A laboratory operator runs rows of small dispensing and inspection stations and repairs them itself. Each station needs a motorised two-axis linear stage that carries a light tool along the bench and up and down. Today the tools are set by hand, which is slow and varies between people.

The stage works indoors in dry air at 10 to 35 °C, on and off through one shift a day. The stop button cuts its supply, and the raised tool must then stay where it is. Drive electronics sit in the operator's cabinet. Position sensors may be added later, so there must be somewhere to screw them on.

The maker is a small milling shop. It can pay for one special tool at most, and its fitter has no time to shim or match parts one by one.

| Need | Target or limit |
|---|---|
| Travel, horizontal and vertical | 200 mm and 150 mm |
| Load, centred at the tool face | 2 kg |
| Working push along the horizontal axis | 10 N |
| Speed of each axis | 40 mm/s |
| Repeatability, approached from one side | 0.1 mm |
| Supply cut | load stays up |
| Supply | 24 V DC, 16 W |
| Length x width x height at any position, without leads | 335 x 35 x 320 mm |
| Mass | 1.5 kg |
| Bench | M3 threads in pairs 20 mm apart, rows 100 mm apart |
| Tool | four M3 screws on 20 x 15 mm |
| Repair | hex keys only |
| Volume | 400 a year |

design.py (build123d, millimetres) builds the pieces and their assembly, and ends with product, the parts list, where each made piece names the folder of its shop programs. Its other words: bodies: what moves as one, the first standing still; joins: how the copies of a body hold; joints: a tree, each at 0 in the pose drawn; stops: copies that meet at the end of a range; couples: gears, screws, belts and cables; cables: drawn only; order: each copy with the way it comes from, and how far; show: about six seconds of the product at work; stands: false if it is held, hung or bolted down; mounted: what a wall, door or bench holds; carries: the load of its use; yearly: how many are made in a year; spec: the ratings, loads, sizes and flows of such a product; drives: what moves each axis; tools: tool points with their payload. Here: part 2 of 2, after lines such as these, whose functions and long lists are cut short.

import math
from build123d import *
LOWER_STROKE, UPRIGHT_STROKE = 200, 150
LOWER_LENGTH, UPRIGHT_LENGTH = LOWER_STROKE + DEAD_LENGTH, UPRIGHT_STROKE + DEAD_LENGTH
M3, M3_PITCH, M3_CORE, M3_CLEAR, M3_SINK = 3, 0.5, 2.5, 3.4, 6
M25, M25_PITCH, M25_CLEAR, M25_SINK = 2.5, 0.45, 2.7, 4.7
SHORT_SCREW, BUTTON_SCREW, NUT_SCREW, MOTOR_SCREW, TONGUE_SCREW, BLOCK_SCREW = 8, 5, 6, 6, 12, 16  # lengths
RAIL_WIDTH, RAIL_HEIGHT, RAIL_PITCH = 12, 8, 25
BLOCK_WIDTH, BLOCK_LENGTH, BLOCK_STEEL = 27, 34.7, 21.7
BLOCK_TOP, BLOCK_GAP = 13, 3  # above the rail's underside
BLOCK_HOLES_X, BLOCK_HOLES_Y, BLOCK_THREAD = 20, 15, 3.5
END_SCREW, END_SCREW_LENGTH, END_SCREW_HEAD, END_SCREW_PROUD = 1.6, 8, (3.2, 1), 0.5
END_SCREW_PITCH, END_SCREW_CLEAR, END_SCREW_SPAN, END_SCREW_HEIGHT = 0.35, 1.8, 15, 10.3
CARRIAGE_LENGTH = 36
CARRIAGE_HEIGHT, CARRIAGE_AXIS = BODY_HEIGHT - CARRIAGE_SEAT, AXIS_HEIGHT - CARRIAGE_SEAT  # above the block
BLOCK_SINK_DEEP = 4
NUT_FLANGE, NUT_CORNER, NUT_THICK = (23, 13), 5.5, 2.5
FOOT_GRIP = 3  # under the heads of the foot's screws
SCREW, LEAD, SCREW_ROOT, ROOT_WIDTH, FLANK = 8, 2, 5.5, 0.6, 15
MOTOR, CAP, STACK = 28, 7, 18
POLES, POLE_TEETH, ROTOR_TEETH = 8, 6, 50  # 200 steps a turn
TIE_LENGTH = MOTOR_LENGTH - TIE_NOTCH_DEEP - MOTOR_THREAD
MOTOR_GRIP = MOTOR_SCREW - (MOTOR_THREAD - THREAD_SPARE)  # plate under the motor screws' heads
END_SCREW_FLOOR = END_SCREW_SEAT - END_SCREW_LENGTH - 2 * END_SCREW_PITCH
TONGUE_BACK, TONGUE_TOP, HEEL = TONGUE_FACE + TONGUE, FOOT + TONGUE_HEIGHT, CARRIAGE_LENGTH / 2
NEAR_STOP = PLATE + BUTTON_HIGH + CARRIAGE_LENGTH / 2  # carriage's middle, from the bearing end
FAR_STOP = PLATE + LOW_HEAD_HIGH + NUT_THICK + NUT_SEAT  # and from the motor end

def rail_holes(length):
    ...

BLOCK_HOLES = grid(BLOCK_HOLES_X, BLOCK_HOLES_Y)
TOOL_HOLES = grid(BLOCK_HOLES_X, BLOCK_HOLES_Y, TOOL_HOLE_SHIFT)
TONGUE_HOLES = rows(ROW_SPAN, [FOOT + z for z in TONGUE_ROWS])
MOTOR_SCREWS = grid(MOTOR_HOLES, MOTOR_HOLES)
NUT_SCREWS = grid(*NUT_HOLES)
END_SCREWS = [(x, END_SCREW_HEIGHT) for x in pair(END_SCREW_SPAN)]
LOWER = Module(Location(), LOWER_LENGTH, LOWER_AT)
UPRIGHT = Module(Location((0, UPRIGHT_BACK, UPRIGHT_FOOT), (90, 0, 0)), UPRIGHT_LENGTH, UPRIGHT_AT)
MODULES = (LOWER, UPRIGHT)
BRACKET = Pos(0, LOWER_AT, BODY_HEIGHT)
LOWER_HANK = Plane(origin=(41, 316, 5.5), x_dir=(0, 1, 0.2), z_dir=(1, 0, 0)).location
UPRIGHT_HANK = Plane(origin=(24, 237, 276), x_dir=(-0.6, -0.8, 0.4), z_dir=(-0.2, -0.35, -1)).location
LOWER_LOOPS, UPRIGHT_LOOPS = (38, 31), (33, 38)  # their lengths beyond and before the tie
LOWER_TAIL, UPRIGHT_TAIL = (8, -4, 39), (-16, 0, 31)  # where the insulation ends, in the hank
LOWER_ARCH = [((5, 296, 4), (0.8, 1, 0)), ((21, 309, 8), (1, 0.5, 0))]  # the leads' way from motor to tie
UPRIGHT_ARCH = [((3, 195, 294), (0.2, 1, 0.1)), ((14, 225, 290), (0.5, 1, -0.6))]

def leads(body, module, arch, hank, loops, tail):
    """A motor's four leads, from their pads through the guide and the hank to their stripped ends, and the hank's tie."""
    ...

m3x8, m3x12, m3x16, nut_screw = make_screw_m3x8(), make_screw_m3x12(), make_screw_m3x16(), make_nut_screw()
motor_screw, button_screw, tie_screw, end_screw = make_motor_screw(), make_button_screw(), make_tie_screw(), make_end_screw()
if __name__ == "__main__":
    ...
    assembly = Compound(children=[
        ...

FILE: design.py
        *[m.motor * Pos(x, y, MOTOR_GRIP) * motor_screw for m in MODULES for x, y in MOTOR_SCREWS],  # Motor screw
        *[m.nut * Pos(x, y, NUT_THICK) * nut_screw for m in MODULES for x, y in NUT_SCREWS],  # Nut screw
        *[m.carriage * Pos(x, y, CARRIAGE_HEIGHT - BLOCK_SINK_DEEP) * m3x16 for m in MODULES for x, y in BLOCK_HOLES],  # Carriage screw
        *[BRACKET * Pos(x, y, FOOT_GRIP) * m3x8 for x, y in TOOL_HOLES],  # Bracket screw
        *[BRACKET * Location((x, TONGUE_BACK, z), (-90, 0, 0)) * m3x12 for x, z in TONGUE_HOLES],  # Tongue screw
    ])


# ---------------------------------------------------------------- Product

MOTOR_UNIT = "lead screw stepper motor NEMA 11, 28 x 32, Tr8 x 2, 24 V 0.6 A, 0.06 N m"
NUT_UNIT = "flanged lead screw nut Tr8 x 2, acetal, 23 x 13, sold matched to its motor's screw, 0.08 backlash"
GUIDE_UNIT = "profile rail and carriage miniature 12, standard, cut to length, 2.84 kN"
TIP_UNIT = "flanged ball bearing MF128ZZ 8 x 12 x 3.5"

# Each motor and each guide is bought whole; the pieces that share its name are its inside.
# Copies of each piece in one module, by what they move with
ROTOR_PIECES = {"Rotor cup": 2, "Rotor magnet": 1, "Rotor spacer": 2, "Motor bearing inner ring": 2}
STATOR_PIECES = {"Motor front cap": 1, "Motor rear cap": 1, "Stator stack": 1, "Insulator": 2, "Coil": POLES, "Phase A link": 1,
                 "Phase B link": 1, "Film ring": 1, "Joint board": 1, "Solder pad": 4, "Lead guide": 1,
                 "Motor bearing outer ring": 2, "Motor bearing balls": 2, "Shim": 1, "Wave washer": 1, "Thrust washer": 1, "Tie screw": 4}
BLOCK_PIECES = {"Block body": 1, "Return cap": 2, "Wiper": 2, "Ball loop": 2, "Retaining wire": 2, "Wiper screw": 4}
CARRIAGE_PIECES = {"Carriage": 1, "Nut": 1, "Nut screw": 4, "Carriage screw": 4}
FRAME_PIECES = {"Motor plate": 1, "Bearing plate": 1, "Tip bearing outer ring": 1, "Tip bearing balls": 1, "Dowel": 2, "Plate screw": 4,
                "Bearing screw": 2, "Motor screw": 4, "Label": 1}
SIDES = ("Lower", "Upright")


def copies(n, counts):
    """Module n's copies of these pieces."""
    return [f"{name}-{n * count + k + 1}" for name, count in counts.items() for k in range(count)]


def rail_screws(n):
    first = n * len(rail_holes(LOWER_LENGTH))
    return [f"Rail screw-{first + k + 1}" for k in range(len(rail_holes(MODULES[n].length)))]


def fixed(n):
    return [f"{SIDES[n]} base-1", f"{SIDES[n]} rail-1", *rail_screws(n), *copies(n, FRAME_PIECES | STATOR_PIECES)]


def turning(n):
    return [f"{SIDES[n]} lead screw-1", *copies(n, ROTOR_PIECES | {"Tip bearing inner ring": 1})]


def sliding(n):
    return copies(n, BLOCK_PIECES | CARRIAGE_PIECES)


def module_steps(n):
    """Carriage, drive and bearing plate are built aside; the carriage is run onto the screw, and the drive lowered onto the base.

    Every screw takes medium thread locker and is tightened once, at its step. The rail is greased; the nut runs dry.
    Across the base the lead screw centres each end plate, within the float of its dowel slot. In height nothing is set:
    rail seat to step 0.01, guide 0.04, carriage 0.02, nut's barrel 0.01, plate 0.02 and motor's pilot 0.02 scatter
    by 0.06 together (root sum of squares) and reach 0.12 at worst, against the thread's radial play of 0.15.
    """
    m, side = MODULES[n], SIDES[n].lower()
    up, along = m.up, m.along

    def put(names, way, travel):
        return {"put": copies(n, names) if isinstance(names, dict) else names, "from": way, "travel": travel}

    guide = [f"{SIDES[n]} rail-1", *copies(n, BLOCK_PIECES)]
    motor = [f"{SIDES[n]} lead screw-1", *copies(n, STATOR_PIECES | ROTOR_PIECES)]
    covered = [name for name, y in zip(rail_screws(n), rail_holes(m.length)) if abs(y - m.at) < CARRIAGE_LENGTH / 2 + M3_SINK]
    plate_screws = copies(n, {"Plate screw": 4})
    return [
        # The reamed passage centres the nut, so its screws get their 0.1 N m (170 N each, on 3.5 of thread) here, on the bench
        {"group": f"{side} carriage", "steps": [{"put": copies(n, {"Carriage": 1})}, put({"Nut": 1}, along, 20), put({"Nut screw": 4}, along, 15)]},
        # The motor's screws get 0.3 N m
        {"group": f"{side} drive", "steps": [{"put": motor}, put({"Motor plate": 1}, -along, m.length + 5), put({"Motor screw": 4}, -along, 15), put({"Label": 1}, up, 5),
                                             put([f"@{side} carriage"], -along, m.at + CARRIAGE_LENGTH) | {"lead": LEAD, "at": m.nut.position}]},
        {"group": f"{side} bearing plate", "steps": [{"put": copies(n, {"Bearing plate": 1})},
                                                     put({"Tip bearing outer ring": 1, "Tip bearing balls": 1, "Tip bearing inner ring": 1}, along, 10), put({"Bearing screw": 2}, along, 10)]},
        {"group": f"{side} module", "steps": [
            {"put": [f"{SIDES[n]} base-1"]},
            put({"Dowel": 2}, up, 15),
            put(guide, up, 15),
            put([name for name in rail_screws(n) if name not in covered], up, 25),
            put(covered, up, 25) | {"aside": {name: along * -2 * RAIL_PITCH for name in copies(n, BLOCK_PIECES)}},
            put([f"@{side} drive"], up, 25),
            put({"Carriage screw": 4}, up, 25),
            put(plate_screws[2:], -up, 15),  # from below, with the carriage wound to the motor
            put([f"@{side} bearing plate"], -along, 15),  # its bearing slides over the screw's tip, without compound
            put(plate_screws[:2], -up, 15)]},  # from below, with the carriage wound to the tip
    ]


def thread(start, end, d=M3, pitch=M3_PITCH, male=False):
    return {"male": male, "d": d, "pitch": pitch, "from": start, "to": end}


def part_of(unit, material, finish, grams, **more):
    return {"bought": unit, "material": material, "finish": finish, "grams": grams, **more}


def anodised(folder, material="aluminium 6061-T6"):
    return {"folder": folder, "material": material, "finish": "matt anodised aluminium"}


def travel(m):
    return [NEAR_STOP - m.at, m.length - FAR_STOP - m.at]


TOOL_POINT = (UPRIGHT.carriage * Pos(0, 0, CARRIAGE_HEIGHT)).position
DRIVE = {"rated": 28, "peak": 56, "speed": 40, "brake": False}

product = {
    "name": "Two-axis lead screw linear stage",
    "yearly": 400,
    "pieces": {
        "Lower base": anodised("lower_base", "aluminium 6063-T6"),
        "Upright base": anodised("upright_base", "aluminium 6063-T6"),
        "Bracket": anodised("bracket"),
        "Motor plate": anodised("motor_plate"),
        "Bearing plate": anodised("bearing_plate"),
        "Carriage": anodised("carriage"),
        "Nut": part_of(NUT_UNIT, "acetal (POM)", "black plastic", 1.3),
        "Tip bearing outer ring": part_of(TIP_UNIT, "bearing steel", "ground steel", 0.7),
        "Tip bearing balls": part_of(TIP_UNIT, "bearing steel", "chrome", 0.09),
        "Tip bearing inner ring": part_of(TIP_UNIT, "bearing steel", "ground steel", 0.4),
        "Lower rail": part_of(GUIDE_UNIT, "bearing steel", "dark grey steel", 157),
        "Upright rail": part_of(GUIDE_UNIT, "bearing steel", "dark grey steel", 125),
        "Block body": part_of(GUIDE_UNIT, "stainless steel 420", "ground steel", 29,
                              threads=[thread([x, y, BLOCK_TOP], [x, y, BLOCK_TOP - BLOCK_THREAD]) for x, y in BLOCK_HOLES]
                              + [thread([x, side * BLOCK_STEEL / 2, z], [x, side * END_SCREW_FLOOR, z], END_SCREW, END_SCREW_PITCH)
                                 for x, z in END_SCREWS for side in (-1, 1)]),
        "Return cap": part_of(GUIDE_UNIT, "acetal (POM)", "black plastic", 1.2),
        "Wiper": part_of(GUIDE_UNIT, "rubber NBR", "black rubber", 0.2),
        "Ball loop": part_of(GUIDE_UNIT, "bearing steel", "chrome", 1.2),
        "Retaining wire": part_of(GUIDE_UNIT, "stainless spring steel 301", "stainless steel", 0.02),
        "Wiper screw": part_of(GUIDE_UNIT, "stainless steel 304", "stainless steel", 0.2,
                               threads=[thread([0, 0, 0], [0, 0, -END_SCREW_LENGTH], END_SCREW, END_SCREW_PITCH, True)]),
        "Lower lead screw": part_of(MOTOR_UNIT, "stainless steel 303", "stainless steel", 80),
        "Upright lead screw": part_of(MOTOR_UNIT, "stainless steel 303", "stainless steel", 66),
        "Motor front cap": part_of(MOTOR_UNIT, "aluminium A380", "black paint", 10,
                                   threads=[thread([x, y, 0], [x, y, -CAP], M25, M25_PITCH) for x, y in MOTOR_SCREWS]),
        "Motor rear cap": part_of(MOTOR_UNIT, "aluminium A380", "black paint", 7),
        "Stator stack": part_of(MOTOR_UNIT, "electrical steel M400-50A", "black paint", 53),
        "Insulator": part_of(MOTOR_UNIT, "PA6-GF30", "white plastic", 0.8),
        "Coil": part_of(MOTOR_UNIT, "copper", "copper", 1.2),
        "Phase A link": part_of(MOTOR_UNIT, "copper", "copper", 0.05),
        "Phase B link": part_of(MOTOR_UNIT, "copper", "copper", 0.05),
        "Film ring": part_of(MOTOR_UNIT, "PET", "white plastic", 0.03),
        "Joint board": part_of(MOTOR_UNIT, "FR4", "green plastic", 0.05),
        "Solder pad": part_of(MOTOR_UNIT, "copper", "tin", 0.003),
        "Lead guide": part_of(MOTOR_UNIT, "PA6", "light grey plastic", 0.15),
        "Rotor cup": part_of(MOTOR_UNIT, "electrical steel M400-50A", "ground steel", 8.5),
        "Rotor magnet": part_of(MOTOR_UNIT, "neodymium", "nickel", 1.7),
        "Rotor spacer": part_of(MOTOR_UNIT, "brass C360", "brass", 0.24),
        "Motor bearing outer ring": part_of(MOTOR_UNIT, "bearing steel", "ground steel", 1.4),
        "Motor bearing balls": part_of(MOTOR_UNIT, "bearing steel", "chrome", 0.26),
        "Motor bearing inner ring": part_of(MOTOR_UNIT, "bearing steel", "ground steel", 0.8),
        "Shim": part_of(MOTOR_UNIT, "spring steel", "bright steel", 0.07),
        "Wave washer": part_of(MOTOR_UNIT, "spring steel", "blackened steel", 0.07, flexible=True),
        "Thrust washer": part_of(MOTOR_UNIT, "spring steel", "bright steel", 0.29),
        "Tie screw": part_of(MOTOR_UNIT, "bolt steel 23MnB4", "zinc steel", 1.1,
                             threads=[thread([0, 0, 0], [0, 0, -TIE_LENGTH], M25, M25_PITCH, True)]),
        "Label": part_of("self-adhesive polyester label 20 x 30", "PET", "white plastic", 0.08),
        "Dowel": {"bought": "ISO2338 3x6"},
        "Tongue dowel": {"bought": "ISO2338 3x6"},
        "Rail screw": {"bought": "ISO4762 M3x8", "finish": "stainless steel"},
        "Plate screw": {"bought": "ISO4762 M3x8", "finish": "stainless steel"},
        "Bearing screw": {"bought": "ISO7380 M3x5", "finish": "stainless steel"},
        "Motor screw": {"bought": "ISO4762 M2.5x6", "finish": "stainless steel"},
        "Nut screw": part_of("DIN 7984 low head socket screw M3x6", "stainless steel 304", "stainless steel", 0.6,
                             threads=[thread([0, 0, 0], [0, 0, -NUT_SCREW], male=True)]),
        "Carriage screw": {"bought": "ISO4762 M3x16", "finish": "stainless steel"},
        "Bracket screw": {"bought": "ISO4762 M3x8", "finish": "stainless steel"},
        "Tongue screw": {"bought": "ISO4762 M3x12", "finish": "stainless steel"},
    },
    "bodies": {
        "frame": fixed(0),
        "traverse rotor": turning(0),
        "column": [*sliding(0), *copies(0, {"Bracket": 1, "Tongue dowel": 2, "Bracket screw": 4, "Tongue screw": 4}), *fixed(1)],
        "lift rotor": turning(1),
        "tool slide": sliding(1),
    },
    "joins": [*[[dowel, f"{side} base-1", "press"] for n, side in enumerate(SIDES) for dowel in copies(n, {"Dowel": 2})],
              *[[dowel, "Bracket-1", "press"] for dowel in copies(0, {"Tongue dowel": 2})],
              *[[cup, f"{side} lead screw-1", "press"] for n, side in enumerate(SIDES) for cup in copies(n, {"Rotor cup": 2})],
              *[[f"Label-{n}", f"Stator stack-{n}", "glue"] for n in (1, 2)]],
    "joints": [
        {"name": "traverse", "type": "slide", "on": "frame", "moves": "column", "at": LOWER.carriage.position, "axis": LOWER.along, "range": travel(LOWER)},
        {"name": "traverse screw", "type": "hinge", "on": "frame", "moves": "traverse rotor", "at": LOWER.motor.position, "axis": LOWER.along},
        {"name": "lift", "type": "slide", "on": "column", "moves": "tool slide", "at": UPRIGHT.carriage.position, "axis": UPRIGHT.along, "range": travel(UPRIGHT)},
        {"name": "lift screw", "type": "hinge", "on": "column", "moves": "lift rotor", "at": UPRIGHT.motor.position, "axis": UPRIGHT.along},
    ],
    "stops": [
        {"joint": "traverse", "at": travel(LOWER)[0], "between": ["Carriage-1", "Bearing screw-1"]},
        {"joint": "traverse", "at": travel(LOWER)[1], "between": ["Nut screw-1", "Motor plate-1"]},
        {"joint": "lift", "at": travel(UPRIGHT)[0], "between": ["Carriage-2", "Bearing screw-3"]},
        {"joint": "lift", "at": travel(UPRIGHT)[1], "between": ["Nut screw-5", "Motor plate-2"]},
    ],
    "couples": [
        {"follows": "traverse screw", "drive": "traverse", "ratio": -360 / LEAD, "between": ["Lower lead screw-1", "Nut-1"]},
        {"follows": "lift screw", "drive": "lift", "ratio": -360 / LEAD, "between": ["Upright lead screw-1", "Nut-2"]},
    ],
    "drives": [{"joint": "traverse", "by": ["Stator stack-1", "Rotor cup-1"], **DRIVE},
               {"joint": "lift", "by": ["Stator stack-2", "Rotor cup-3"], **DRIVE}],
    "tools": [{"on": "Carriage-2", "at": TOOL_POINT, "payload_kg": 2}],
    # Supply: one rail, 24 V and 1 A, from the user's cabinet. The cabinet also holds the two chopper drivers
    #   and the stop button that cuts their rail; the lift then holds by its self-locking screw.
    # Traverse motor: driver 1, 0.6 A a phase into 5.5 ohm, by the four leads that lie on the table.
    # Lift motor: driver 2, the same, by the four leads behind the column; untied, they span the whole traverse.
    # Each lead is AWG 26 (2 A), soldered to its pad on the joint board, and ends stripped for the driver's terminal.
    #   Green and black feed phase A, red and blue phase B, each four coils in series by its link.
    # The stage has no brake, encoder, limit switch or fan.
    "cables": [*leads("frame", LOWER, LOWER_ARCH, LOWER_HANK, LOWER_LOOPS, LOWER_TAIL),
               *leads("column", UPRIGHT, UPRIGHT_ARCH, UPRIGHT_HANK, UPRIGHT_LOOPS, UPRIGHT_TAIL)],
    "order": [
        *module_steps(0),
        *module_steps(1),
        {"group": "bracket", "steps": [{"put": ["Bracket-1"]}, {"put": copies(0, {"Tongue dowel": 2}), "from": [0, -1, 0], "travel": 10}]},
        {"put": ["@lower module"]},
        {"put": ["@bracket"], "from": [0, 0, 1], "travel": 10},
        {"put": copies(0, {"Bracket screw": 4}), "from": [0, 0, 1], "travel": 45},
        {"put": ["@upright module"], "from": [0, -1, 0], "travel": 30},
        {"put": copies(0, {"Tongue screw": 4}), "from": [0, 1, 0], "travel": 20},
    ],
    "show": [
        {"move": {"traverse": -105, "lift": 40}, "seconds": 2.7},
        {"move": {"lift": -40}, "seconds": 2},
        {"move": {"traverse": 0, "lift": 0}, "seconds": 2.7},
    ],
    "stands": False,
    "mounted": ["Lower base-1"],  # by six M3 screws of the user's; unbolted, it tips sideways at about 9 degrees
    "carries": [{"on": ["Carriage-2"], "newtons": 20}],
    "spec": {
        "grams": 1300,
        "volts": 24,
        "watts": 16,  # both axes at rated thrust and full speed; 8 at a standstill
        "mates": [["Carriage-2", "M3"]],
        "work": [{"drive": "traverse", "by": "motor", "out": "traverse", "travel": LOWER_STROKE, "newtons": 10, "rated": DRIVE["rated"]},
                 {"drive": "lift", "by": "motor", "out": "lift", "travel": UPRIGHT_STROKE, "newtons": 20, "rated": DRIVE["rated"]}],
        "loads": [{"on": "Carriage-2", "newtons": 20, "way": [0, 0, -1], "at": TOOL_POINT}],
    },
}
